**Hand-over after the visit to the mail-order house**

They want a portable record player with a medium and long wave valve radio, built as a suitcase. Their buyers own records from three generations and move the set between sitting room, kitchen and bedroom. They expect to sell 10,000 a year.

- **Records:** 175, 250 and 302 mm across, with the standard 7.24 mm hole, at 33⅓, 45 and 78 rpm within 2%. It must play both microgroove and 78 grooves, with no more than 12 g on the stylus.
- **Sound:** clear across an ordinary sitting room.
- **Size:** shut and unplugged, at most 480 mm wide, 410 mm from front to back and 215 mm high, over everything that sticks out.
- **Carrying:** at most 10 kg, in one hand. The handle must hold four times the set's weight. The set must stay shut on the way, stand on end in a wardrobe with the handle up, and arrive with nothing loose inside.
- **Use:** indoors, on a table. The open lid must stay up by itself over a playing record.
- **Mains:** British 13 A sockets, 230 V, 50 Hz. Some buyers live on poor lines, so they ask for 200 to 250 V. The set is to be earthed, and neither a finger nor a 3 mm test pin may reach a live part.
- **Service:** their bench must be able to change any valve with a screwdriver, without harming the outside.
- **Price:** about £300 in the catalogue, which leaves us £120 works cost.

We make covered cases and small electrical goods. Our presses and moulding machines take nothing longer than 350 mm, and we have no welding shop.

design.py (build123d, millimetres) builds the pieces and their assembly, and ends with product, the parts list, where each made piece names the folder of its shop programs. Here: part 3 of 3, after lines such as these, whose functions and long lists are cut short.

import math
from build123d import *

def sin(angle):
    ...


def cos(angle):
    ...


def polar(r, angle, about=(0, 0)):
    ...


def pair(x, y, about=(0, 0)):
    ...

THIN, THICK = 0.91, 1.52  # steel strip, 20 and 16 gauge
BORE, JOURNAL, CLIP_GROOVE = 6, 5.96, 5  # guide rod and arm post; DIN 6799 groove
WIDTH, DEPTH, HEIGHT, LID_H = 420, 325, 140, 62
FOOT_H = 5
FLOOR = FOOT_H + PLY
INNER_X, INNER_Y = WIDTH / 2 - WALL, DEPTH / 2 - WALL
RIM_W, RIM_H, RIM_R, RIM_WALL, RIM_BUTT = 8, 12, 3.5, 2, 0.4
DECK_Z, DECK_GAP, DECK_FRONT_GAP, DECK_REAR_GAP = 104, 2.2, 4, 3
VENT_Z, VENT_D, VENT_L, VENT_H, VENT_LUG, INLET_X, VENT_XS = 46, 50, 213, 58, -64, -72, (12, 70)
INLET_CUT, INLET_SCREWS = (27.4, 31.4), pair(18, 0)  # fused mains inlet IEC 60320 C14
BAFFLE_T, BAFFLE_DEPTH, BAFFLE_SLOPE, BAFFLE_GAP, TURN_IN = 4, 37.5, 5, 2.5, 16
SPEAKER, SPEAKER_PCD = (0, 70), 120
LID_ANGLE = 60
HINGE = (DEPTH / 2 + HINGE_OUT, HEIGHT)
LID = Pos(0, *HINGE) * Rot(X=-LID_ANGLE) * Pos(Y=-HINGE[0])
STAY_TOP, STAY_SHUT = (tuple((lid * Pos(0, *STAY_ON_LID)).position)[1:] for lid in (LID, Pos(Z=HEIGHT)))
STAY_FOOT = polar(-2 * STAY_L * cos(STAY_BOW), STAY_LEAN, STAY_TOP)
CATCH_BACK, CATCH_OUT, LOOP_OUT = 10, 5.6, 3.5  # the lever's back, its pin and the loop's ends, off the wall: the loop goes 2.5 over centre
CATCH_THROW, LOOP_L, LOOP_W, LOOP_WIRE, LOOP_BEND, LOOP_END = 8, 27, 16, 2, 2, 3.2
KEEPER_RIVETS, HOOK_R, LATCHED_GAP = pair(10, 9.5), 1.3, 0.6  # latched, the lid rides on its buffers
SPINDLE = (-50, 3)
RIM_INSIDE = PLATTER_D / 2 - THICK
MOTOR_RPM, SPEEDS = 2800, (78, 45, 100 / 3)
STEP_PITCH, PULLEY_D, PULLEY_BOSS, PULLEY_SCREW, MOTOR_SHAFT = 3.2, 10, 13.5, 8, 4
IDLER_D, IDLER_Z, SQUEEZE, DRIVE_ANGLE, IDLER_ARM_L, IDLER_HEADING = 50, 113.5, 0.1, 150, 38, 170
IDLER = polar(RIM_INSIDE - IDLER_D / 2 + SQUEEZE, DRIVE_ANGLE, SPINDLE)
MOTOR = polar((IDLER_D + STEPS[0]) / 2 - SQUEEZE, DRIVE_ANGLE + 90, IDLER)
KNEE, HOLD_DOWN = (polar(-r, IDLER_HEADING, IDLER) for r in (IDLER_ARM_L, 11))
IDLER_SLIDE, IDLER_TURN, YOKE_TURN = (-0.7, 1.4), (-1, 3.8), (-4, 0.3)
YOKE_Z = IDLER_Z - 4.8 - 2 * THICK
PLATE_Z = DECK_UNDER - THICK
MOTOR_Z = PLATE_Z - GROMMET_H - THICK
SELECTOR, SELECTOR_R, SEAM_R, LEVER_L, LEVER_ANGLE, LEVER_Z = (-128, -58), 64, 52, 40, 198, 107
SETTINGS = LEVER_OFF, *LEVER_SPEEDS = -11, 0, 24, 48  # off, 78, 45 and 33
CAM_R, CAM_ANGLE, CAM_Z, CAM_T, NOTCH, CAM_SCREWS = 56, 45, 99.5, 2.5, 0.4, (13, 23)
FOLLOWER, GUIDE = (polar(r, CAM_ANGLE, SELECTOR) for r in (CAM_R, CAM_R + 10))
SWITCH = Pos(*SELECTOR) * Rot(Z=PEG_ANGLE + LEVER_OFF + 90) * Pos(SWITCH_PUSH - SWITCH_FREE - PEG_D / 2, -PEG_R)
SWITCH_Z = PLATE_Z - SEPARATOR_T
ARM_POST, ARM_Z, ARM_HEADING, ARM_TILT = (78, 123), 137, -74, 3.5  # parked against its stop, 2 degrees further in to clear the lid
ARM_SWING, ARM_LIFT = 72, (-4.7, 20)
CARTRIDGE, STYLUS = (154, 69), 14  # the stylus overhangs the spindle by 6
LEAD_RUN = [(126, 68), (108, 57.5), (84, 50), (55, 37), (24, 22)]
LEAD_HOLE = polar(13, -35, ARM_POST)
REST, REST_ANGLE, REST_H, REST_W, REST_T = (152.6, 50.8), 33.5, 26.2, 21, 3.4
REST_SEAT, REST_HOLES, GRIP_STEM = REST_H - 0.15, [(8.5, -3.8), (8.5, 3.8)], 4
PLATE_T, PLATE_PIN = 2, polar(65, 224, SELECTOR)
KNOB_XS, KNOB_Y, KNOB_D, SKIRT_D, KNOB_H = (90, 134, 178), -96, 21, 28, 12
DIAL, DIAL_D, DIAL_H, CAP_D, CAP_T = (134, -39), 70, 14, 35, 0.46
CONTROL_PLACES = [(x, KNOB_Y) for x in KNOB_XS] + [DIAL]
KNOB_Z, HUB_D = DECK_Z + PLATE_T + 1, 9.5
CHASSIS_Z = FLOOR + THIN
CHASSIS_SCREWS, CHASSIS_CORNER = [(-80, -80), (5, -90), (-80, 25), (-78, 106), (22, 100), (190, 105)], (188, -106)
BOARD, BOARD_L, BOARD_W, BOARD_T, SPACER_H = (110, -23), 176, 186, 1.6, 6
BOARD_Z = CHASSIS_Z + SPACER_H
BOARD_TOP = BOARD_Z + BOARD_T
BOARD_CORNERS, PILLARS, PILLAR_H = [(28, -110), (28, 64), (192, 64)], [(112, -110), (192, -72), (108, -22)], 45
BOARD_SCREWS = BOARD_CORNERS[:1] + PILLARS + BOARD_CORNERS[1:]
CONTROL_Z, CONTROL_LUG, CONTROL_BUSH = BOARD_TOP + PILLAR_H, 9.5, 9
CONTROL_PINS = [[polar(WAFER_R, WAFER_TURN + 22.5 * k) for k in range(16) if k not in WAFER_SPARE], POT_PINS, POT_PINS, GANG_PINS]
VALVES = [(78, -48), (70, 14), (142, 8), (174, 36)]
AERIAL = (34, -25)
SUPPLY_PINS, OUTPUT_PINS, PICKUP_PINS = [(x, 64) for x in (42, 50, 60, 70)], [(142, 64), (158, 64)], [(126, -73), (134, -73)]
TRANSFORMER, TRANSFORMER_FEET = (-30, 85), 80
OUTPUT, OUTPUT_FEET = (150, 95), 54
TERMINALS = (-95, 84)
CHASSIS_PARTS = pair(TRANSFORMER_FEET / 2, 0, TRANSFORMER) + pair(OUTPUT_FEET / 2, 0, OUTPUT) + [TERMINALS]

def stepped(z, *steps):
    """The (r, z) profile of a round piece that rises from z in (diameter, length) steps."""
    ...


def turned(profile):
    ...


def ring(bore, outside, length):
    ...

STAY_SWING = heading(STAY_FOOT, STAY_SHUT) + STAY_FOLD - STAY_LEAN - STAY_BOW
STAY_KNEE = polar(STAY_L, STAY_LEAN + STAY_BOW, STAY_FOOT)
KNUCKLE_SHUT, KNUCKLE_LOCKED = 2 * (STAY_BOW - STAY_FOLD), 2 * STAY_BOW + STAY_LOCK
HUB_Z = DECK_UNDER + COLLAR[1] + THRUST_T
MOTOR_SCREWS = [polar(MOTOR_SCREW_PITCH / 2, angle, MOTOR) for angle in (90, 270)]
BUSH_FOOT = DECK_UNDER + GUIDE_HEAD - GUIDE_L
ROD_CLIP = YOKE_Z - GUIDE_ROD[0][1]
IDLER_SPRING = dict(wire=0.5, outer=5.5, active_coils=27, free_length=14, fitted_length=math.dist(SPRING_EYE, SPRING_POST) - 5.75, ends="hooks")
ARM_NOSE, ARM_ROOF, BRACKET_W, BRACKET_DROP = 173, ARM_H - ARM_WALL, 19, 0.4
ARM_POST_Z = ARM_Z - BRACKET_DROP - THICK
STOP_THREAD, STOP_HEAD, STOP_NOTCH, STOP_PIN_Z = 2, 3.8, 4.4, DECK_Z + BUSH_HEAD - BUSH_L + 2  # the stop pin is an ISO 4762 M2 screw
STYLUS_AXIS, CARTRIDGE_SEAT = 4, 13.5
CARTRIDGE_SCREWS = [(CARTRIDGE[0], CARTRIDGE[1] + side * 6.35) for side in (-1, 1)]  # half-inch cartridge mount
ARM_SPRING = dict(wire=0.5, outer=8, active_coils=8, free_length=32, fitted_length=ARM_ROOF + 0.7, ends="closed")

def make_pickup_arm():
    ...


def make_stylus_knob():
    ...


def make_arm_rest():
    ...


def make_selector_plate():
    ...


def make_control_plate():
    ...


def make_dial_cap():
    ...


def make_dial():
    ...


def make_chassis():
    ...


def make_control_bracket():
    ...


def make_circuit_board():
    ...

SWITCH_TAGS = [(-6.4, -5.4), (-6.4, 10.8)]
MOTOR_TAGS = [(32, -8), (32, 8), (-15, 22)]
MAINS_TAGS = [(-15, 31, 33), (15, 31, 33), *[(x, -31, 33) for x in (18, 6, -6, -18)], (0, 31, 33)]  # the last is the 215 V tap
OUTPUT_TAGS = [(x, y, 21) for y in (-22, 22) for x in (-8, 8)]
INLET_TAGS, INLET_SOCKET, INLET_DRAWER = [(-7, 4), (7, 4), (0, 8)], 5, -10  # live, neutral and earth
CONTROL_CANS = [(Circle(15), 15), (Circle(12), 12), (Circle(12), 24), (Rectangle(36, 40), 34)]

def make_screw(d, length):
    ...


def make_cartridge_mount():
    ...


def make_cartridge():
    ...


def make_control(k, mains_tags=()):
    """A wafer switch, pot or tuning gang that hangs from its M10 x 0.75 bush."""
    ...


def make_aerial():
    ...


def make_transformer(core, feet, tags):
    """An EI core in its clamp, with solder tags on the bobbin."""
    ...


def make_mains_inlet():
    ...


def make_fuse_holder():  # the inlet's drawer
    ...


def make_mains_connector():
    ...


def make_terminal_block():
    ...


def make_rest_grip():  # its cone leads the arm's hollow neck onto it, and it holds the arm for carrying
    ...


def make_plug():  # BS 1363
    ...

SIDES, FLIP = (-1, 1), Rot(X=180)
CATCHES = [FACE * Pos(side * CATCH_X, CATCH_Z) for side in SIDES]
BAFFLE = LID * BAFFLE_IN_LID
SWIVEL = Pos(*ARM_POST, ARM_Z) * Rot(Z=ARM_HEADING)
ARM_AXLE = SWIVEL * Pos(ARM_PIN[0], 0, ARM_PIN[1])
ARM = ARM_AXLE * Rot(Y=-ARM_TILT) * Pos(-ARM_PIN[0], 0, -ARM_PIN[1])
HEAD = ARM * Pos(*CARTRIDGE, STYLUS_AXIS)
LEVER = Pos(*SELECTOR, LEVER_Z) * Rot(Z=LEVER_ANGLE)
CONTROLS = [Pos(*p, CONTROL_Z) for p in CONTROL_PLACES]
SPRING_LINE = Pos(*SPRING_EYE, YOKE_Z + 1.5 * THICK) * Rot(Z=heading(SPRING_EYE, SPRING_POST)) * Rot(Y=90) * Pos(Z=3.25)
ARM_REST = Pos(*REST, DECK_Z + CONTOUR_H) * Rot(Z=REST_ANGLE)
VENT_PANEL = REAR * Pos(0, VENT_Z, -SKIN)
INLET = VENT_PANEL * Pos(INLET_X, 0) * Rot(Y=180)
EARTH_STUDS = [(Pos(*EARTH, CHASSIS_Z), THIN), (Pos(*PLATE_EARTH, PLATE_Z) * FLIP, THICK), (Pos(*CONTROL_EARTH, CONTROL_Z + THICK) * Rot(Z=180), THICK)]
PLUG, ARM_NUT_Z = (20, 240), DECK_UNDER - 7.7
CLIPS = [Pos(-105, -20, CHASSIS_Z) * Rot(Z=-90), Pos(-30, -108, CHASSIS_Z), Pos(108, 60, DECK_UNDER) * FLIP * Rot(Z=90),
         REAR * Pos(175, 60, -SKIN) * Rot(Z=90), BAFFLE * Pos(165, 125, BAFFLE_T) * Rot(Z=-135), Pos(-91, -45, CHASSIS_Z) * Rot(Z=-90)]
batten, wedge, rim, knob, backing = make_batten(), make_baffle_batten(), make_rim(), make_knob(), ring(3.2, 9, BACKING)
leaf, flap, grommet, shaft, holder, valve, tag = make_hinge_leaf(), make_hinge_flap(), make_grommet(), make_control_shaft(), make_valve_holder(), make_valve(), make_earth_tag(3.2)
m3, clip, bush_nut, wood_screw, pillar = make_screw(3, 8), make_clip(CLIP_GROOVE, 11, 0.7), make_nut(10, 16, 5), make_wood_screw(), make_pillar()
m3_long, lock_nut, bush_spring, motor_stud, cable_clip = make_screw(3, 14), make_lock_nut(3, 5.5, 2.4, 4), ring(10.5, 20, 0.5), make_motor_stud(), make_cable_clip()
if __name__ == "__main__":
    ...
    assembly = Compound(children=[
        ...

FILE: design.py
        ARM * make_pickup_arm(),  # Pickup arm
        HEAD * make_cartridge_mount(),  # Cartridge mount
        HEAD * make_cartridge(),  # Cartridge
        *[ARM * Pos(*p, CARTRIDGE_SEAT - 0.8) * FLIP * make_screw(2.2, 6.5) for p in CARTRIDGE_SCREWS],  # Cartridge screw
        HEAD * Pos(ARM_NOSE - CARTRIDGE[0] + 0.3, 0) * Rot(Y=90) * make_stylus_knob(),  # Stylus knob
        ARM_REST * Rot(X=90) * make_arm_rest(),  # Arm rest
        ARM_REST * Pos(Z=REST_SEAT) * make_rest_grip(),  # Rest grip
        *[ARM_REST * Pos(*p, REST_T) * make_screw(2.9, 13) for p in REST_HOLES],  # Rest screw
        Pos(Z=DECK_Z) * make_selector_plate(),  # Selector plate
        Pos(*PLATE_PIN, DECK_Z + PLATE_T) * make_screw(2.2, 6.5),  # Selector screw
        Pos(Z=DECK_Z) * make_control_plate(),  # Control plate
        *[Pos(x, KNOB_Y, KNOB_Z) * knob for x in KNOB_XS],  # Knob
        Pos(*DIAL, KNOB_Z) * make_dial(),  # Dial
        *[Pos(*p, KNOB_Z) * ring(HUB_D, HUB_D + 1, 3) for p in CONTROL_PLACES],  # Knob ring
        Pos(*DIAL, KNOB_Z + DIAL_H) * make_dial_cap(),  # Dial cap
        Pos(Z=FLOOR) * make_chassis(),  # Chassis
        *[Pos(*p, FOOT_H) * FLIP * m3_long for p in CHASSIS_SCREWS],  # Chassis screw
        *[Pos(*p, CHASSIS_Z) * lock_nut for p in CHASSIS_SCREWS],  # Chassis nut
        Pos(*CHASSIS_CORNER, FOOT_H) * FLIP * make_screw(2.9, 9.5),  # Chassis corner screw
        *[Pos(*p, CHASSIS_Z) * ring(3.2, 6, SPACER_H) for p in BOARD_SCREWS],  # Spacer
        Pos(Z=BOARD_Z) * make_circuit_board(),  # Circuit board
        *[Pos(*p, BOARD_TOP) * m3_long for p in BOARD_CORNERS],  # Board screw
        *[Pos(*p, FLOOR) * FLIP * lock_nut for p in BOARD_CORNERS],  # Board nut
        *[Pos(*p, BOARD_TOP) * pillar for p in PILLARS],  # Pillar
        *[Pos(*p, FLOOR) * FLIP * m3_long for p in PILLARS],  # Pillar screw
        Pos(Z=CONTROL_Z) * make_control_bracket(),  # Control bracket
        *[Pos(*p, CONTROL_Z + THICK) * m3 for p in PILLARS],  # Bracket screw
        *[control * Pos(Z=THICK) * bush_spring for control in CONTROLS],  # Control lock washer
        *[control * Pos(Z=THICK + 0.5) * bush_nut for control in CONTROLS],  # Control nut
        CONTROLS[0] * make_control(0),  # Band switch
        CONTROLS[1] * make_control(1),  # Tone pot
        CONTROLS[2] * make_control(2, (-5, 5)),  # Volume switch pot
        CONTROLS[3] * make_control(3),  # Tuning gang
        CONTROLS[0] * shaft,  # Band shaft
        CONTROLS[1] * shaft,  # Tone shaft
        CONTROLS[2] * shaft,  # Volume shaft
        CONTROLS[3] * shaft,  # Tuning shaft
        *[Pos(*p, BOARD_TOP) * holder for p in VALVES],  # Valve holder
        Pos(*VALVES[0], BOARD_TOP + 7) * valve,  # Mixer valve
        Pos(*VALVES[1], BOARD_TOP + 7) * valve,  # IF valve
        Pos(*VALVES[2], BOARD_TOP + 7) * valve,  # Detector valve
        Pos(*VALVES[3], BOARD_TOP + 7) * valve,  # Output valve
        Pos(*AERIAL, BOARD_TOP) * make_aerial(),  # Ferrite aerial
        Pos(*TRANSFORMER, CHASSIS_Z) * make_transformer(66, TRANSFORMER_FEET, MAINS_TAGS),  # Mains transformer
        Pos(*OUTPUT, CHASSIS_Z) * make_transformer(42, OUTPUT_FEET, OUTPUT_TAGS),  # Output transformer
        Pos(*TERMINALS, CHASSIS_Z) * make_terminal_block(),  # Terminal block

        *[Pos(*p, CHASSIS_Z + 1) * m3 for p in CHASSIS_PARTS],  # Part screw
        *[Pos(*p, FLOOR) * FLIP * lock_nut for p in CHASSIS_PARTS],  # Part nut
        *[place * tag for place, sheet in EARTH_STUDS],  # Earth tag
        *[place * Pos(Z=0.5) * m3 for place, sheet in EARTH_STUDS],  # Earth screw
        *[place * Pos(Z=-sheet) * FLIP * lock_nut for place, sheet in EARTH_STUDS],  # Earth nut
        *[place * cable_clip for place in CLIPS],  # Cable clip
        INLET * make_mains_inlet(),  # Mains inlet
        *[INLET * Pos(*p, 3) * make_screw(3, 10) for p in INLET_SCREWS],  # Inlet screw
        *[INLET * Pos(*p, -THIN) * FLIP * lock_nut for p in INLET_SCREWS],  # Inlet nut
        INLET * Pos(Y=INLET_DRAWER) * make_fuse_holder(),  # Fuse holder
        INLET * Pos(0, INLET_DRAWER, -9) * Rot(Y=90) * turned(stepped(-10, (5, 20))),  # Fuse
        INLET * make_mains_connector(),  # Mains connector
        Pos(*PLUG) * Rot(Z=180) * make_plug(),  # Mains plug
    ])

    UP, DOWN, FORE, AFT, WEST, EAST = (0, 0, 1), (0, 0, -1), (0, -1, 0), (0, 1, 0), (-1, 0, 0), (1, 0, 0)
    RED, CREAM, BRONZE, ZINC = "#c02428 paint", "#f6e8c4 plastic", "#5e4430 paint", "zinc steel"

    def point(place, *at):
        return tuple((place * Pos(*at)).position)

    def way(place, direction):
        return tuple((place * Pos(*direction)).position - place.position)

    def each(name, count, first=1):
        return [f"{name}-{k}" for k in range(first, first + count)]

    def made(material, finish, *names, **more):
        return {name: {"folder": name.lower().replace(" ", "_"), "material": material, "finish": finish, **more} for name in names}

    def bought(what, *names, **more):
        return {name: {"bought": what, **more} for name in names}

    def control(what, can, shaft, grams, **more):
        return bought(what, can, grams=grams, threads=[{"male": True, "d": 10, "pitch": 0.75, "from": [0, 0, 0], "to": [0, 0, CONTROL_BUSH]}], **more) | bought(what, shaft, **more)

    def put(copies, direction=UP, travel=30, **more):
        return {"put": [copies] if isinstance(copies, str) else copies, "from": direction, "travel": travel, **more}

    def unit(name, steps, direction=UP, travel=60, **more):
        return {"group": name, "steps": steps}, put("@" + name, direction, travel, **more)

    def hinge(name, on, moves, at, axis=UP, span=None, **more):
        return {"name": name, "type": "hinge", "on": on, "moves": moves, "at": at, "axis": axis, **({"range": span} if span else {}), **more}

    def wire(colour, *stops, d=1.8):
        """A lead through points on the frame, or through (body, point)."""
        stops = [stop if isinstance(stop[0], str) else ("frame", stop) for stop in stops]
        ends = [Vector(p) for body, p in (stops[0], *stops, stops[-1])]
        return {"d": d, "finish": f"{colour} plastic", "through": [[body, p, tuple((b - a).normalized())] for (body, p), a, b in zip(stops, ends, ends[2:])]}

    def clipped(k, aside):
        return [point(CLIPS[k], x, aside, 2.85) for x in (-7, 0, 7)]

    def walls(half, place):
        return [put(each(f"{half} corner", 4)), put(f"{half} front-1", way(place, FORE)), put(f"{half} back-1", way(place, AFT)),
                put(f"{half} side-1", WEST), put(f"{half} side-2", EAST)]

    def stay(k, lower, inside, outside):
        steps = [put([f"Stay bracket-{k}", f"Stay bracket-{k + 2}"]), put([lower, f"Stay washer-{k + 2}"], inside), put(f"Short rivet-{k}", inside),
                 put(f"Wave washer-{k + 2}", inside), put(f"Upper stay-{k}", inside), put(f"Stay washer-{k}", inside), put(f"Wave washer-{k}", inside),
                 put([f"Long rivet-{k}", f"Long rivet-{k + 2}"], inside)]
        path = [tuple(12 * v for v in inside), way(LID, (0, -100, 0)), (0, -300, 0)]
        return ({"group": f"stay {k}", "steps": steps}, {"put": [f"@stay {k}"], "path": path},
                put(each("Bracket washer", 2, 2 * k - 1) + each("Bracket washer", 2, 2 * k + 3), outside),
                put(each("Stay screw", 2, 2 * k - 1) + each("Stay rivet", 2, 2 * k - 1), outside), {"put": each("Stay nut", 2, 2 * k - 1), "path": path})

    def heels(first, place):
        return [put(each(name, 2, first), way(place, side)) for name, side in (("Rear foot", AFT), ("Foot screw", AFT), ("Foot washer", FORE), ("Foot nut", FORE))]

    def catches(lever, seconds):
        """Both levers at this angle, with their loops lying on the keepers."""
        lean = math.degrees(math.asin((CATCH_OUT + CATCH_THROW * sin(lever) - (CATCH_OUT - LOOP_OUT) * cos(lever) - THIN - HOOK_R) / LOOP_L))
        return {"move": {f"{hand} {joint}": angle for hand in ("left", "right") for joint, angle in (("catch", lever), ("loop", 180 + lean - lever))}, "seconds": seconds}

    INLET_LEADS = [point(INLET, *p, -27) for p in INLET_TAGS]
    EARTHS = [point(place, 9, 0, 0.5) for place, sheet in EARTH_STUDS]
    LIVE, NEUTRAL = ([(*p, CHASSIS_Z + 7) for p in pair(10, y, TERMINALS)] for y in (-7, 7))
    MOTOR_LEADS = [point(Pos(*MOTOR, MOTOR_Z), *p, -40) for p in MOTOR_TAGS]
    SWITCH_LEADS = [point(SWITCH, *p, SWITCH_Z - 3.2) for p in SWITCH_TAGS]
    WINDINGS = [point(Pos(*TRANSFORMER, CHASSIS_Z), *p) for p in MAINS_TAGS]
    OUTPUT_LEADS = [point(Pos(*OUTPUT, CHASSIS_Z), *p) for p in OUTPUT_TAGS]
    STAYS = ((1, "left", "Left stay-1", -1), (2, "right", "Right stay-1", 1))
    SHAFTS = (("band", "Knob-1", [-60, 0]), ("tone", "Knob-2", [-150, 150]), ("volume", "Knob-3", [-300, 0]), ("tuning", "Dial-1", [-90, 90]))

    product = {
        "name": "portable record player with valve radio",
        "yearly": 10000,
        "pieces": {
            **made("plywood", "birch", "Base front", "Base back", "Base side", "Lid front", "Lid back", "Lid side", "Baffle"),
            **made("plywood", RED, "Bottom", "Top", "Deck", "Contour"),
            **made("beech", "beech", "Base corner", "Lid corner"),
            **made("pine", "pine", "Batten", "Baffle batten"),
            **made("fabric", "#c8282a fabric", "Base covering", "Base lining", "Lid covering"),
            **made("fabric", "#bf9878 fabric", "Grille cloth"),
            **made("PVC", CREAM, "Rim", "Handle strap"),
            **made("steel DC01", BRONZE, "Stay bracket", "Left stay", "Right stay", "Upper stay", "Catch plate", "Catch lever", "Keeper"),
            **made("mild steel S235", BRONZE, "Catch loop", set=True),
            **made("cold-heading steel C10C", BRONZE, "Short rivet", "Long rivet", set=True),
            **made("zinc", "#4a342a paint", "Handle cap"),
            **made("spring steel", "blackened steel", "Handle band"),
            **made("steel DC01", ZINC, "Vent panel", "Base plate", "Motor plate", "Yoke", "Idler arm", "Chassis", "Control bracket", "Heat shield"),
            **made("steel DC01", "blackened steel", "Speed lever"),
            **made("structural steel S355", "blackened steel", "Arm bracket"),
            **made("steel DC01", "#efe2c8 paint", "Platter"),
            **made("cold-heading steel C10C", ZINC, "Spindle", "Guide rod", "Idler pin", "Cam stud", "Post", "Motor stud", set=True),
            **made("cold-heading steel C10C", "blackened steel", "Arm post", set=True,
                   threads=[{"male": False, "d": STOP_THREAD, "pitch": 0.4, "from": [JOURNAL / 2, 0, ARM_POST_Z - STOP_PIN_Z], "to": [-JOURNAL / 2, 0, ARM_POST_Z - STOP_PIN_Z]}]),
            **made("phosphor bronze", "bronze", "Bush", "Arm bush", "Idler hub"),
            **made("phosphor bronze", "bronze", "Platter hub", set=True),
            **made("brass C360", "brass", "Pulley"),
            **made("brass C260", "brass", "Dial cap"),
            **made("rubber NR", "#241c1e rubber", "Mat", "Idler tyre"),
            **made("spring steel", "spring steel", "Lift spring", "Idler spring", "Arm spring"),
            **made("acetal (POM)", "black plastic", "Speed cam"),
            **made("PC V0", "black plastic", "Switch separator"),
            **made("ABS", CREAM, "Pickup arm", "Arm rest", "Stylus knob", "Speed knob", "Knob", "Selector plate", "Control plate"),
            **made("acrylic", "clear", "Dial"),
            **made("FR4", "green plastic", "Circuit board"),
            **bought("WOOD 3x20", "Wall screw"),
            **bought("TAPPING 2.9x22", "Bottom screw"),
            **bought("TAPPING 2.9x16", "Baffle screw", finish=BRONZE),
            **bought("TAPPING 2.9x13", "Handle screw", "Rest screw", "Shield screw"),
            **bought("TAPPING 2.9x9.5", "Lever screw", "Chassis corner screw"),
            **bought("TAPPING 2.9x6.5", "Leaf screw", "Flap screw", finish=BRONZE),
            **bought("TAPPING 2.2x6.5", "Cartridge screw", "Selector screw", finish=BRONZE),
            **bought("TAPPING 3.9x25", "Front deck screw", finish="brass"),
            **bought("TAPPING 3.9x38", "Rear deck screw", finish="brass"),
            **bought("ISO7045 M3x8", "Motor screw", "Part screw", "Earth screw", "Bracket screw"),  # all screws in the pillars are set with thread lock
            **bought("ISO7045 M3x10", "Inlet screw"),
            **bought("ISO7045 M3x14", "Plate screw", "Chassis screw", "Board screw", "Pillar screw"),
            **bought("ISO7045 M3x14", "Stay screw", finish=BRONZE),
            **bought("ISO7045 M3x12", "Strap screw", finish=BRONZE),
            **bought("ISO7045 M3x16", "Foot screw"),
            **bought("ISO7045 M2x12", "Switch screw"),
            **bought("ISO10642 M3x12", "Speaker screw"),
            **bought("ISO4026 M3x3", "Pulley screw"),  # cup point, set with thread lock
            **bought("ISO10511 M3", "Speaker nut", "Plate nut", "Chassis nut", "Board nut", "Part nut", "Earth nut", "Inlet nut", "Foot nut", "Strap nut"),
            **bought("ISO10511 M3", "Stay nut", finish=BRONZE),
            **bought("ISO10511 M2", "Switch nut"),
            **bought("ISO4035 M10x0.75", "Bush nut", "Control nut"),
            **bought("RIVET 3x8.2", "Vent rivet", finish=BRONZE),
            **bought("RIVET 3x8.7", "Leaf rivet", "Flap rivet", "Catch rivet", "Keeper rivet", finish=BRONZE),
            **bought("RIVET 3x9.3", "Stay rivet", finish=BRONZE),
            **bought("RIVET 2x11", "Catch pin", finish=BRONZE),
            **bought("RIVET 3x1.5", "Follower"),
            **bought("ISO7089 M4", "Deck washer", finish="brass"),
            **bought("ISO7089 M5", "Stay washer", finish=BRONZE),
            **bought("DIN137 M5", "Wave washer", finish=BRONZE),  # all wave washers are drawn flat, in gaps that squeeze them
            **bought("DIN137 M3", "Motor lock washer"),
            **bought("DIN137 M10", "Control lock washer"),
            **bought("DIN137 M10", "Bush wave washer"),  # the arm's is half squeezed, so that its bush slips before the stop pin bends
            **bought("ISO7089 M5", "Grommet washer"),
            **bought("ISO7089 M6", "Rod washer"),
            **bought("ISO7089 M10", "Bush washer"),
            **bought("NYLON M8", "Thrust washer"),
            **bought("DIN6799 6", "Spindle clip"),
            **bought("DIN6799 5", "Rod clip", "Lever clip"),
            **bought("DIN6799 4", "Grommet clip"),
            **bought("DIN6799 3.2", "Idler clip"),
            **bought("ISO4762 M2x5", "Stop pin"),  # set with thread lock
            **bought("FOOT 16x5", "Foot"),
            **bought("grooved pin ISO 8741, 2.5 x 24", "Arm pin", material="steel", finish="#f6e8c4 paint"),  # its ridges, which bite into the arm, are left off
            **bought("wide washer DIN 9021, 3.2 x 9", "Handle washer", "Foot washer", material="steel", finish=ZINC),
            **bought("wide washer DIN 9021, 3.2 x 9", "Vent washer", "Leaf washer", "Flap washer", "Catch washer", "Keeper washer", "Bracket washer", material="steel", finish=BRONZE),
            **bought("screw-on rubber foot 20 x 12 with a steel insert", "Rear foot", material="rubber", finish="black rubber"),
            **bought("compression ring clip for a 9.5 knob hub", "Knob ring", material="spring steel", finish="spring steel"),
            **bought("push-in conical rubber bumper 8.5 x 9 for a 4 mm hole", "Rest grip", material="rubber", finish="#f6e8c4 rubber"),
            **bought("rubber bumper 8.5 x 9, 80 Shore A", "Lid buffer", material="rubber", finish="#b02024 rubber"),
            **bought("self-adhesive cable clip 13 x 13", "Cable clip", material="PA6", finish="white plastic"),
            **bought("elastic webbing strap 15 x 110 with two eyelets", "Lead strap", material="fabric", finish="#5e4430 fabric"),
            **bought("spacer 3.2 x 6 x 6", "Spacer", "Shield spacer", material="brass", finish="brass"),
            **bought("hexagon pillar M3 x 45", "Pillar", material="brass", finish="brass",
                     threads=[{"male": False, "d": 3, "pitch": 0.5, "from": [0, 0, a], "to": [0, 0, b]} for a, b in ((0, 10), (PILLAR_H, PILLAR_H - 10))]),
            **bought("anti-vibration grommet for an 8 mm hole", "Grommet", material="rubber", finish="black rubber"),
            **bought("backflap hinge 25 x 76", "Hinge leaf", "Hinge flap", material="steel", finish="bronze"),
            **bought("shaded-pole motor 230 V 10 W 2800 rpm, anticlockwise at the shaft end", "Motor", material="steel", finish="steel", grams=480,
                     threads=[{"male": False, "d": 3, "pitch": 0.5, "from": [0, y - MOTOR[1], 0], "to": [0, y - MOTOR[1], -9]} for x, y in MOTOR_SCREWS]),
            **bought("shaded-pole motor 230 V 10 W 2800 rpm, anticlockwise at the shaft end", "Motor shaft", material="steel", finish="steel"),
            **bought("microswitch 250 V 3 A, normally closed", "Motor switch", "Switch plunger", material="PBT-GF30 V0", finish="black plastic"),
            **bought("turnover crystal pickup cartridge 0.5 V", "Cartridge mount", "Cartridge", material="ABS", finish="dark grey plastic", grams=4),
            **bought("shallow loudspeaker 130 mm 3 ohm 3 W", "Speaker", material="steel", finish="dark grey paint", grams=220),
            **control("rotary switch, 4 poles 3 ways, 250 V", "Band switch", "Band shaft", 20, material="steel", finish=ZINC),
            **control("potentiometer 250k log", "Tone pot", "Tone shaft", 20, material="steel", finish=ZINC),
            **control("potentiometer 1M log with mains switch 250 V 2 A", "Volume switch pot", "Volume shaft", 30, material="steel", finish=ZINC),
            **control("two-gang tuning capacitor 365 + 165 pF with trimmers", "Tuning gang", "Tuning shaft", 130, material="aluminium", finish="aluminium"),
            **bought("B7G valve holder for boards", "Valve holder", material="ceramic", finish="white plastic", grams=4),
            **bought("vacuum tube EK90", "Mixer valve", material="glass", finish="clear", grams=8),
            **bought("vacuum tube EF93", "IF valve", material="glass", finish="clear", grams=8),
            **bought("vacuum tube EBC90", "Detector valve", material="glass", finish="clear", grams=8),
            **bought("vacuum tube EL95", "Output valve", material="glass", finish="clear", grams=9),
            **bought("ferrite rod aerial 9.5 x 140 on mounts, medium and long wave", "Ferrite aerial", material="ferrite", finish="dark grey plastic", grams=60),
            **bought("isolating mains transformer, 240 V primary tapped at 215 V, to 170 V and 6.3 V, 30 VA, with thermal fuse", "Mains transformer", material="steel", finish="steel", grams=800),
            **bought("output transformer 10k to 3 ohm, 3 W", "Output transformer", material="steel", finish="steel", grams=190),
            **bought("mains inlet IEC 60320 C14 with fuse drawer, 250 V", "Mains inlet", "Fuse holder", material="PA6 V0", finish="black plastic"),
            **bought("fuse 5 x 20, T 315 mA 250 V", "Fuse", material="glass", finish="clear"),
            **bought("terminal block, 2 ways, 250 V", "Terminal block", material="PA6 V0", finish="white plastic"),
            **bought("ring terminal for a 3 mm earth screw", "Earth tag", material="brass", finish="brass"),
            **bought("ring terminal for a 10 mm bush", "Arm earth tag", material="brass", finish="brass"),
            **bought("mains plug BS 1363, 230 V, with three-core lead", "Mains plug", material="bakelite", finish="black plastic", grams=50),
            **bought("connector IEC 60320 C13, 250 V, moulded on the lead", "Mains connector", material="PVC", finish="black plastic"),  # unplugged, the lead is carried under the lid's straps
        },

        "bodies": {
            "frame": ["Bottom-1"],  # the handle slides on its posts, the motor sways on its grommets and the arm's bush slips if forced
            "lid": ["Lid front-1", "Lid back-1", *each("Lid side", 2), *each("Lid corner", 4), "Lid covering-1", "Top-1", "Rim-2", *each("Baffle batten", 2), "Baffle-1",
                    "Grille cloth-1", *each("Lead strap", 3), *each("Strap screw", 6), *each("Strap nut", 6), *each("Baffle screw", 4), "Speaker-1", *each("Speaker screw", 4), *each("Speaker nut", 4), *each("Hinge flap", 3),
                    *each("Flap rivet", 6), *each("Stay bracket", 2, 3), *each("Stay rivet", 4), *each("Long rivet", 2, 3), *each("Stay washer", 2, 3),
                    *each("Wave washer", 2, 3), *each("Keeper", 2), *each("Keeper rivet", 4), *each("Flap screw", 3), *each("Lid buffer", 2), "Cable clip-5",
                    *each("Flap washer", 6), *each("Keeper washer", 4), *each("Bracket washer", 4, 5),
                    *each("Rear foot", 2, 3), *each("Foot screw", 2, 3), *each("Foot washer", 2, 3), *each("Foot nut", 2, 3)],
            **{f"{hand} lower stay": [lower, f"Long rivet-{k}", f"Stay washer-{k}", f"Wave washer-{k}"] for k, hand, lower, side in STAYS},
            **{f"{hand} upper stay": [f"Upper stay-{k}"] for k, hand, lower, side in STAYS},
            **{f"{hand} catch": [f"Catch lever-{k}", f"Catch pin-{k}"] for k, hand, lower, side in STAYS},
            **{f"{hand} loop": [f"Catch loop-{k}"] for k, hand, lower, side in STAYS},
            "platter": ["Platter-1", "Mat-1", "Platter hub-1"],
            "rotor": ["Motor shaft-1", "Pulley-1", "Pulley screw-1"],
            "yoke": ["Yoke-1", "Guide rod-1", "Follower-1", *each("Short rivet", 2, 3), "Rod washer-1", "Rod clip-1"],
            "idler arm": ["Idler arm-1", "Idler pin-1", "Idler clip-1"],
            "idler": ["Idler hub-1", "Idler tyre-1"],
            "selector": ["Speed cam-1", "Speed lever-1", *each("Lever screw", 2), "Speed knob-1"],
            "plunger": ["Switch plunger-1"],
            "fuse drawer": ["Fuse holder-1", "Fuse-1"],
            "swivel": ["Arm post-1", "Stop pin-1", "Arm bracket-1"],
            "arm": ["Pickup arm-1", *each("Arm pin", 2), "Cartridge mount-1", *each("Cartridge screw", 2)],
            "cartridge": ["Cartridge-1", "Stylus knob-1"],
            "band": ["Band shaft-1", "Knob-1", "Knob ring-1"],
            "tone": ["Tone shaft-1", "Knob-2", "Knob ring-2"],
            "volume": ["Volume shaft-1", "Knob-3", "Knob ring-3"],
            "tuning": ["Tuning shaft-1", "Dial-1", "Dial cap-1", "Knob ring-4"],
        },
        "joins": [
            *[[f"{half} {wall}", f"{half} corner-{k}", "glue"] for half in ("Base", "Lid")
              for wall, corners in (("front-1", (1, 2)), ("side-2", (2, 3)), ("back-1", (3, 4)), ("side-1", (4, 1))) for k in corners],
            *[[f"{half} {cloth}-1", f"{half} {wall}", "glue"] for half, cloth in (("Base", "covering"), ("Base", "lining"), ("Lid", "covering"))
              for wall in ("front-1", "back-1", "side-1", "side-2")],
            *[[copy, f"Base {wall}-1", "glue"] for copy, wall in zip(each("Batten", 4), ("front", "front", "back", "back"))],
            *[[copy, "Top-1", "glue"] for copy in ("Lid front-1", "Lid back-1", *each("Lid side", 2), *each("Lid corner", 4), *each("Baffle batten", 2), "Rim-2")],
            *[[copy, "Deck-1", "glue"] for copy in ("Contour-1", "Selector plate-1", "Control plate-1")],
            *[[copy, base, "glue"] for copy, base in zip(each("Cable clip", 6), ("Chassis-1", "Chassis-1", "Deck-1", "Base back-1", "Baffle-1", "Chassis-1"))],
            *[[f"Lid buffer-{k}", f"Lid corner-{k}", "glue"] for k in (1, 2)],
            ["Speed knob-1", "Speed lever-1", "glue"], ["Stylus knob-1", "Cartridge-1", "glue"],
            *[[copy, "Bottom-1", "glue"] for copy in ("Rim-1", *each("Foot", 4))],
            ["Grille cloth-1", "Baffle-1", "glue"], ["Dial cap-1", "Dial-1", "glue"], ["Idler tyre-1", "Idler hub-1", "overmould"], ["Handle strap-1", "Handle band-1", "overmould"],
            *[[f"Short rivet-{k}", f"Stay bracket-{k}", "stake"] for k in (1, 2)],
            *[[f"Long rivet-{k}", f"Stay bracket-{k}", "stake"] for k in (3, 4)],
            *[[f"Long rivet-{k}", lower, "stake"] for k, hand, lower, side in STAYS],
            *[[copy, "Base plate-1", "stake"] for copy in ("Post-1", "Spindle-1", "Cam stud-1", *each("Motor stud", 3))],
            *[[copy, "Yoke-1", "stake"] for copy in ("Guide rod-1", *each("Short rivet", 2, 3))],
            ["Platter hub-1", "Platter-1", "stake"], ["Idler pin-1", "Idler arm-1", "stake"], ["Arm post-1", "Arm bracket-1", "stake"],
            *[[copy, "Pickup arm-1", "press"] for copy in each("Arm pin", 2)],
            *[[grip, f"Knob ring-{k}", "clamp"] for k, (name, grip, span) in enumerate(SHAFTS, 1)],
            *[[grip, f"{name.title()} shaft-1", "press"] for name, grip, span in SHAFTS],  # pushed on by hand, the ring closing the slit hub
            *[[copy, "Circuit board-1", "solder"] for copy in ("Ferrite aerial-1", *each("Valve holder", 4))],
            *[[f"{name} valve-1", f"Valve holder-{k}", "press"] for k, name in enumerate(("Mixer", "IF", "Detector", "Output"), 1)],  # plugged into spring contacts
            ["Mains connector-1", "Mains inlet-1", "press"],  # its spring contacts grip the pins
            ["Fuse-1", "Fuse holder-1", "snap"], ["Rest grip-1", "Arm rest-1", "snap"], ["Mat-1", "Platter-1", "snap"],
        ],

        "joints": [
            hinge("lid", "frame", "lid", (0, *HINGE), EAST, [0, LID_ANGLE], holds_by=["Wave washer-3", "Upper stay-1"]),
            *[hinge(f"{hand} stay", "frame", f"{hand} lower stay", (side * INNER_X, *STAY_FOOT), EAST, [-KNUCKLE_LOCKED / 2, STAY_SWING]) for k, hand, lower, side in STAYS],
            *[hinge(f"{hand} knuckle", f"{hand} lower stay", f"{hand} upper stay", (side * INNER_X, *STAY_KNEE), EAST, [KNUCKLE_SHUT, KNUCKLE_LOCKED],
                    holds_by=[f"Stay washer-{k}", f"Upper stay-{k}"]) for k, hand, lower, side in STAYS],
            # Open, the catches hang loose; latched, the loop's pull holds the lever past centre
            *[hinge(f"{hand} catch", "frame", f"{hand} catch", point(CATCHES[k - 1], 0, 0, CATCH_OUT), WEST, [0, 103], holds_by="hand") for k, hand, lower, side in STAYS],
            *[hinge(f"{hand} loop", f"{hand} catch", f"{hand} loop", point(CATCHES[k - 1], 0, -CATCH_THROW, LOOP_OUT), WEST, [-5, 183], holds_by="hand") for k, hand, lower, side in STAYS],
            hinge("motor", "frame", "rotor", (*MOTOR, MOTOR_Z)),
            hinge("platter", "frame", "platter", (*SPINDLE, HUB_Z)),
            hinge("speed", "frame", "selector", (*SELECTOR, CAM_Z), UP, [LEVER_OFF, SETTINGS[-1]], holds_by=["Follower-1", "Speed cam-1"]),
            {"name": "yoke", "type": "turn-slide", "on": "frame", "moves": "yoke", "at": (*GUIDE, PLATE_Z), "axis": UP,
             "range": {"slide": [0, 2 * STEP_PITCH + NOTCH], "turn": YOKE_TURN}},
            {"name": "idler arm", "type": "turn-slide", "on": "yoke", "moves": "idler arm", "at": (*KNEE, YOKE_Z + THICK),
             "axis": (*polar(1, IDLER_HEADING), 0), "about": UP, "range": {"slide": IDLER_SLIDE, "turn": IDLER_TURN}},
            hinge("idler", "idler arm", "idler", (*IDLER, IDLER_Z)),
            {"name": "plunger", "type": "slide", "on": "frame", "moves": "plunger", "at": point(SWITCH, 0, 0, SWITCH_Z - 3.2), "axis": way(SWITCH, WEST), "range": [0, 1.2]},
            {"name": "fuse drawer", "type": "slide", "on": "frame", "moves": "fuse drawer", "at": point(INLET, 0, INLET_DRAWER), "axis": AFT, "range": [0, 17], "comes_out": True},
            hinge("arm swing", "frame", "swivel", (*ARM_POST, DECK_Z), UP, [-ARM_SWING, 0], after={"arm lift": 17}, holds_by="hand"),
            hinge("arm lift", "swivel", "arm", point(ARM_AXLE), way(SWIVEL, FORE), ARM_LIFT, after={"arm swing": -30}, holds_by="hand"),  # parked, the rest's grip holds it
            hinge("turnover", "arm", "cartridge", point(HEAD), way(HEAD, EAST), [0, 180]),
            *[hinge(name, "frame", name, point(place), UP, span) for (name, grip, span), place in zip(SHAFTS, CONTROLS)],
        ],
        "loops": [{"between": [f"{hand} upper stay", "lid"], "at": (side * INNER_X, *STAY_TOP), "axis": EAST} for k, hand, lower, side in STAYS],
        "stops": [
            *[{"joint": f"{hand} knuckle", "at": KNUCKLE_LOCKED, "between": [lower, f"Upper stay-{k}"]} for k, hand, lower, side in STAYS],
            {"joint": "lid", "at": LID_ANGLE, "between": ["Lid covering-1", "Base covering-1"]},
            *[{"joint": "speed", "at": end, "between": ["Speed cam-1", "Base plate-1"]} for end in (LEVER_OFF, SETTINGS[-1])],
            {"joint": "idler arm.slide", "at": IDLER_SLIDE[1], "between": ["Idler arm-1", "Short rivet-3"]},
            {"joint": "idler arm.turn", "at": IDLER_TURN[1], "between": ["Idler arm-1", "Short rivet-4"]},
            *[{"joint": "arm swing", "at": end, "between": ["Stop pin-1", "Arm bush-1"]} for end in (-ARM_SWING, 0)],
            *[{"joint": "arm lift", "at": end, "between": ["Arm pin-2", "Arm bracket-1"]} for end in ARM_LIFT],
        ],
        "couples": [{"follows": "idler", "drive": "motor", "between": ["Idler tyre-1", "Pulley-1"], "friction": True},  # on the 78 step; the others give 45 and 33
                    {"follows": "platter", "drive": "idler", "between": ["Platter-1", "Idler tyre-1"], "friction": True,
                     "planet": True, "ratio": IDLER_D / 2 / RIM_INSIDE}],
        "followers": [{"joint": "yoke.slide", "between": ["Follower-1", "Speed cam-1"], "toward": -1},
                      {"joint": "yoke.turn", "between": ["Yoke-1", "Speed cam-1"], "toward": 1},
                      {"joint": "idler arm.turn", "between": ["Idler tyre-1", "Pulley-1"], "toward": 1},
                      {"joint": "idler arm.slide", "between": ["Idler tyre-1", "Platter-1"], "toward": 1},
                      {"joint": "plunger", "between": ["Switch plunger-1", "Speed cam-1"], "toward": -1}],
        "bends": [[f"Lid buffer-{k}", copy] for k in (1, 2) for copy in ("Base covering-1", f"Base corner-{k}")],
        "springs": [
            {"copy": "Lift spring-1", "from": ["yoke", (*GUIDE, ROD_CLIP + 1.6)], "to": ["frame", (*GUIDE, BUSH_FOOT)]},
            {"copy": "Idler spring-1", "from": ["idler arm", point(SPRING_LINE)], "to": ["frame", point(SPRING_LINE, 0, 0, IDLER_SPRING["fitted_length"])]},
            {"copy": "Arm spring-1", "from": ["swivel", point(SWIVEL, 0, 0, -BRACKET_DROP)], "to": ["arm", point(SWIVEL, 0, 0, ARM_SPRING["fitted_length"] - BRACKET_DROP)]},
        ],
        "cables": [  # the leads that leave the chassis have 150 of slack for service
            wire("black", (PLUG[0] - 23, PLUG[1], 8), (-40, PLUG[1] + 3, 14), (INLET_X + 5, 235, 40), point(INLET, 0, INLET_SOCKET, 58), point(INLET, 0, INLET_SOCKET, 50), d=6),  # 2 m long
            wire("green", INLET_LEADS[2], (-73, 118, 52), (-80, 65, 24), EARTHS[0]),
            wire("green", EARTHS[0], (-50, 25, 35), (0, -50, 62), (70, -72, 70), EARTHS[2]),
            wire("green", EARTHS[0], (-72, 60, 45), EARTHS[1]),
            wire("green", EARTHS[0], (-90, 55, 22), (-150, 52, 22), MOTOR_LEADS[2]),
            wire("green", EARTHS[0], (-76, 64, 22), (-70, 122, 26), point(VENT_PANEL, VENT_LUG, -VENT_H / 2 - 3, 8)),
            wire("green", EARTHS[1], (-50, 108, 90), (20, 123, 90), (ARM_POST[0] - 13, ARM_POST[1], ARM_NUT_Z)),
            wire("brown", INLET_LEADS[0], (-68, 121, 42), (-112, 100, 24), *clipped(0, -1), (-100, -98, 18), *clipped(1, -1), (20, -116, 30), (125, -117, 36),
                 point(CONTROLS[2], -16, -5, -19.5)),
            wire("brown", LIVE[0], (-109, 72, 19), (-107, 55, 19), *clipped(0, 1), (-98, -96, 18), *clipped(1, 1), (20, -115, 34), (125, -116, 40), (150, -104, 44),
                 point(CONTROLS[2], -16, 5, -19.5)),
            wire("blue", INLET_LEADS[1], (-77, 121, 60), (-48, 121, 63), (-20, 122, 54), WINDINGS[1]),  # pushed on the 240 V tag; for a poor line, on the 215 V one
            wire("brown", LIVE[1], (-76, 80, 30), (-62, 114, 44), WINDINGS[0]),
            wire("blue", NEUTRAL[1], (-73, 100, 32), (-52, 124, 36), (-24, 126, 44), WINDINGS[1]),
            wire("brown", LIVE[0], (-107, 66, 21), (-93, 40, 18), *clipped(5, 1), (-88, -80, 35), (-90, -88, 82), SWITCH_LEADS[0]),
            wire("brown", SWITCH_LEADS[1], (-106, -85, 82), (-96, -76, 33), *clipped(5, -1)[::-1], (-98, -5, 19), (-112, 14, 22), MOTOR_LEADS[0]),
            wire("blue", MOTOR_LEADS[1], (-118, 55, 25), (-117, 85, 22), NEUTRAL[0]),
            *[wire(colour, tag, (tag[0] + 8, 44 - 2 * k, 46), (x - 8, 52 - 2 * k, 54), (x, y, 34), (x, y, BOARD_TOP))
              for k, (colour, tag, (x, y)) in enumerate(zip(("yellow", "yellow", "red", "red"), WINDINGS[2:], SUPPLY_PINS))],
            *[wire("red", (x, y, BOARD_TOP), (x, y + 1, 29), tag) for (x, y), tag in zip(OUTPUT_PINS, OUTPUT_LEADS)],
            *[wire("white", point(place, *pin, -depth - 3), point(place, *pin, -PILLAR_H), d=1.2) for place, (can, depth), pins in zip(CONTROLS, CONTROL_CANS, CONTROL_PINS) for pin in pins],
            *[wire("#b02024", tag, (x - 2, 122, 36), (x, 146, 42), *clipped(3, -0.7 * side), (x, INNER_Y - 1, 76), (x, INNER_Y - 1, 96), (x, INNER_Y - 1, 106), (x, INNER_Y - 1.2, 117), (x, INNER_Y - 4, 134),
                   *[("lid", p) for p in (point(LID, x, INNER_Y - 4, 6), point(LID, x, INNER_Y - 1, 23), point(LID, x, INNER_Y - 1, 31), point(LID, x, 146, 38),
                                          *clipped(4, 0.7 * side), point(BAFFLE, SPEAKER[0] + 42, SPEAKER[1] - 5 * side, BAFFLE_T + 13))], d=1.2)
              for tag, x, side in zip(OUTPUT_LEADS[2:], (174.3, 175.7), SIDES)],
            *[wire("grey", ("arm", point(HEAD, -16, 2 * side, 5.5)), *[("arm", point(ARM, x, y + side / 2, ARM_ROOF - 2.5)) for x, y in LEAD_RUN],
                   ("arm", point(ARM, 12, 17 + side / 2, 14)), *[(LEAD_HOLE[0] + 0.6 * side, LEAD_HOLE[1], z) for z in (117, 102, 94)],
                   (100 + side, 95, 88), *clipped(2, -0.6 * side), (98 + side, -5, 59), (100 + side, -58, 52), (*pin, 32), (*pin, BOARD_TOP), d=1)
              for side, pin in zip(SIDES, PICKUP_PINS)],  # core and screen of one lead
        ],
        "order": [  # coverings, cloth and rims are wrapped on, and tyre and strap are moulded on
            *walls("Base", Pos()), put(each("Batten", 4), DOWN, 100), put(each("Wall screw", 4), FORE), put(each("Wall screw", 4, 5), AFT),
            put("Base covering-1", UP, 140), put("Base lining-1", UP, 50), put("Cable clip-4", FORE), *heels(1, Pos()),
            *unit("vent", [put("Fuse holder-1"), put("Fuse-1"), put("Mains inlet-1", FORE), put("Vent panel-1", FORE, 40),
                           put(each("Inlet screw", 2), AFT), put(each("Inlet nut", 2), FORE)], FORE),
            put(each("Hinge leaf", 3) + each("Hinge flap", 3) + each("Vent washer", 6), AFT), put(each("Leaf washer", 6), FORE),
            put(each("Vent rivet", 6) + each("Leaf rivet", 6) + each("Leaf screw", 3), AFT),
            put(each("Catch plate", 2), FORE), put(each("Catch washer", 6), AFT), put(each("Catch rivet", 6), FORE),
            *[step for k in (1, 2) for step in unit(f"catch {k}", [put(f"Catch lever-{k}"), put(f"Catch loop-{k}", FORE)], FORE)], put(each("Catch pin", 2), EAST, 16),
            *unit("handle", [put("Handle band-1"), put("Handle strap-1", FORE), put(each("Handle cap", 2), FORE)], FORE),
            put(each("Handle washer", 4), AFT), put(each("Handle screw", 4), AFT),
            *unit("deck", [
                put("Base plate-1"), put(["Post-1", "Spindle-1", "Cam stud-1"]), put(each("Motor stud", 3), DOWN), put("Bush-1", UP, 40),
                put("Bush wave washer-1", DOWN, 40), put("Bush nut-1", DOWN, 40), put("Switch separator-1", DOWN),
                put(["Motor switch-1", "Switch plunger-1", "Earth tag-2"], DOWN), put(each("Switch screw", 2)), put([*each("Switch nut", 2), "Earth screw-2"], DOWN), put("Earth nut-2"),
                *unit("motor", [put(["Motor-1", "Motor shaft-1"]), put("Motor plate-1"), put(each("Motor lock washer", 2)), put(each("Motor screw", 2)),
                                put(each("Grommet", 3)), put("Pulley-1"), put("Pulley screw-1", EAST)], DOWN),
                put(each("Grommet washer", 3), DOWN, 3.2), put(each("Grommet clip", 3), WEST, 7),
                put("Deck-1", UP, 50), put(each("Plate screw", 4)), put([*each("Plate nut", 4), *each("Shield spacer", 4), "Cable clip-3"], DOWN),
                put("Heat shield-1", DOWN), put(each("Shield screw", 4), DOWN),
                put(["Contour-1", "Selector plate-1", "Control plate-1"]), put("Selector screw-1"),
                put("Speed cam-1"), put("Speed lever-1"), put("Lever clip-1", way(LEVER, WEST), 10), put([*each("Lever screw", 2), "Speed knob-1"]),
                *unit("idler", [put("Yoke-1"), put(["Guide rod-1", "Follower-1"], DOWN), *unit("idler arm", [put("Idler arm-1"), put("Idler pin-1")]), put(each("Short rivet", 2, 3))], UP, 70),
                put("Lift spring-1", DOWN), put("Rod washer-1", DOWN), put("Rod clip-1", WEST, 10), put("Idler spring-1"),
                *unit("wheel", [put("Idler hub-1"), put("Idler tyre-1")]), put("Idler clip-1", WEST),
                put("Thrust washer-1"), *unit("platter", [put("Platter-1"), put("Platter hub-1")]), put("Spindle clip-1", WEST, 10), put("Mat-1"),
                put(["Arm rest-1", "Arm bush-1"], UP, 45), put(each("Rest screw", 2), UP, 70), put("Rest grip-1"),
                *[put(copy, DOWN) for copy in ("Bush washer-1", "Bush wave washer-2", "Bush nut-2", "Arm earth tag-1", "Bush nut-3")],
                *unit("pickup", [put("Pickup arm-1"), put(["Cartridge mount-1", "Cartridge-1"], way(ARM, DOWN)), put(each("Cartridge screw", 2), way(ARM, DOWN)),
                                 put("Stylus knob-1", way(ARM, EAST)), put("Arm spring-1", DOWN), *unit("swivel", [put("Arm bracket-1"), put("Arm post-1", DOWN)], DOWN),
                                 put(each("Arm pin", 2), way(ARM, FORE))], UP, 70),
                put("Stop pin-1", EAST, 12),
            ], UP, 110),
            put(each("Deck washer", 4), UP, 10), put(each("Front deck screw", 2) + each("Rear deck screw", 2), UP, 40),
            *unit("radio", [
                put("Chassis-1"), put(["Mains transformer-1", "Output transformer-1", "Terminal block-1", "Earth tag-1", *each("Spacer", 6), *each("Cable clip", 2), "Cable clip-6"]),
                put([*each("Part screw", 5), "Earth screw-1"]), *unit("board", [put("Circuit board-1"), put(["Ferrite aerial-1", *each("Valve holder", 4)])]),
                put(each("Board screw", 3) + each("Pillar", 3)), put([*each("Board nut", 3), *each("Pillar screw", 3), *each("Part nut", 5), "Earth nut-1"], DOWN),
                *unit("controls", [put("Control bracket-1"), put("Earth tag-3"), put("Earth screw-3"), put("Earth nut-3", DOWN),
                                   *[put([f"{name}-1", f"{name.split()[0]} shaft-1"], DOWN, 60) for name in ("Band switch", "Tone pot", "Volume switch pot", "Tuning gang")],
                                   put(each("Control lock washer", 4), UP, 60), put(each("Control nut", 4), UP, 60)]),
                put([*each("Bracket screw", 3), "Mixer valve-1", "IF valve-1", "Detector valve-1", "Output valve-1"]),
                put("Bottom-1", DOWN), put(["Rim-1", *each("Chassis screw", 6), "Chassis corner screw-1", *each("Foot", 4)], DOWN), put(each("Chassis nut", 6)),
            ], DOWN, 120),
            put(each("Bottom screw", 8), DOWN),
            *[step for k, (name, grip, span) in enumerate(SHAFTS, 1) for step in unit(f"{name} knob", [put(grip), put(f"Knob ring-{k}", DOWN)])], put("Dial cap-1"),
            *unit("lid", [*walls("Lid", LID), put("Lid covering-1", way(LID, DOWN), 70), put("Top-1", way(LID, UP)), put(each("Baffle batten", 2) + each("Lid buffer", 2), way(LID, DOWN), 70),
                          put("Rim-2", way(LID, UP)), put(each("Keeper", 2), way(LID, FORE)), put(each("Keeper washer", 4), way(LID, AFT)),
                          put(each("Keeper rivet", 4), way(LID, FORE))], UP),
            *heels(3, LID), put(each("Flap washer", 6), way(LID, FORE)), put(each("Flap rivet", 6) + each("Flap screw", 3), way(LID, AFT)),

            *unit("baffle", [put("Baffle-1"), put(each("Speaker screw", 4), way(BAFFLE, DOWN)), put("Speaker-1", way(BAFFLE, UP)),
                             put([*each("Speaker nut", 4), "Cable clip-5"], way(BAFFLE, UP)), put("Grille cloth-1", way(BAFFLE, DOWN)),
                             put(each("Lead strap", 3), way(BAFFLE, DOWN)), put(each("Strap screw", 6), way(BAFFLE, DOWN)), put(each("Strap nut", 6), way(BAFFLE, UP))], way(BAFFLE * Rot(X=18), FORE), 340,
                  turn={"at": point(BAFFLE, 0, INNER_Y - BAFFLE_GAP, 0), "axis": EAST, "angle": 18}),
            put(each("Baffle screw", 4), way(BAFFLE, DOWN), 20),
            *stay(1, "Left stay-1", EAST, WEST), *stay(2, "Right stay-1", WEST, EAST), put(["Mains connector-1", "Mains plug-1"], AFT),
        ],
        "carries": [{"on": ["Mat-1"], "newtons": 20}],
        "spec": {
            "size": [WIDTH + 2 * RIM_W, None, None], "grams": 9300, "volts": 230, "watts": 45, "rpm": MOTOR_RPM, "hot": {"Output valve-1": 170},
            "work": [{"drive": "motor", "by": "motor", "out": "platter", "newtons": 10, "rated": 5},
                     {"drive": "speed", "by": "finger", "out": "yoke.slide", "travel": 2 * STEP_PITCH}],
            "loads": [{"on": "Handle band-1", "newtons": 365, "way": FORE}],
        },
        "show": [
            {"move": {"volume": -150, "tuning": 60, "arm lift": 8, "motor": 5000}, "seconds": 0.6},
            {"move": {"arm swing": -49, "band": -60, "motor": 18000}, "seconds": 0.8, "steady": True},
            {"move": {"arm lift": -ARM_TILT, "motor": 25000}, "seconds": 0.4, "steady": True},
            {"move": {"arm swing": -67, "motor": 52000}, "seconds": 1.6, "steady": True},
            {"move": {"arm lift": 8, "motor": 57000}, "seconds": 0.3, "steady": True},
            {"move": {"arm swing": 0, "motor": 62000}, "seconds": 0.8},
            {"move": {"arm lift": 0, "speed": LEVER_OFF}, "seconds": 0.3},
            {"move": {"lid": LID_ANGLE}, "seconds": 1},
            catches(80, 0.5), catches(30, 0.1), catches(0, 0.2),
            {"move": {"lid": LID_ANGLE - math.degrees(LATCHED_GAP / DEPTH)}, "seconds": 0.1},
        ],
    }
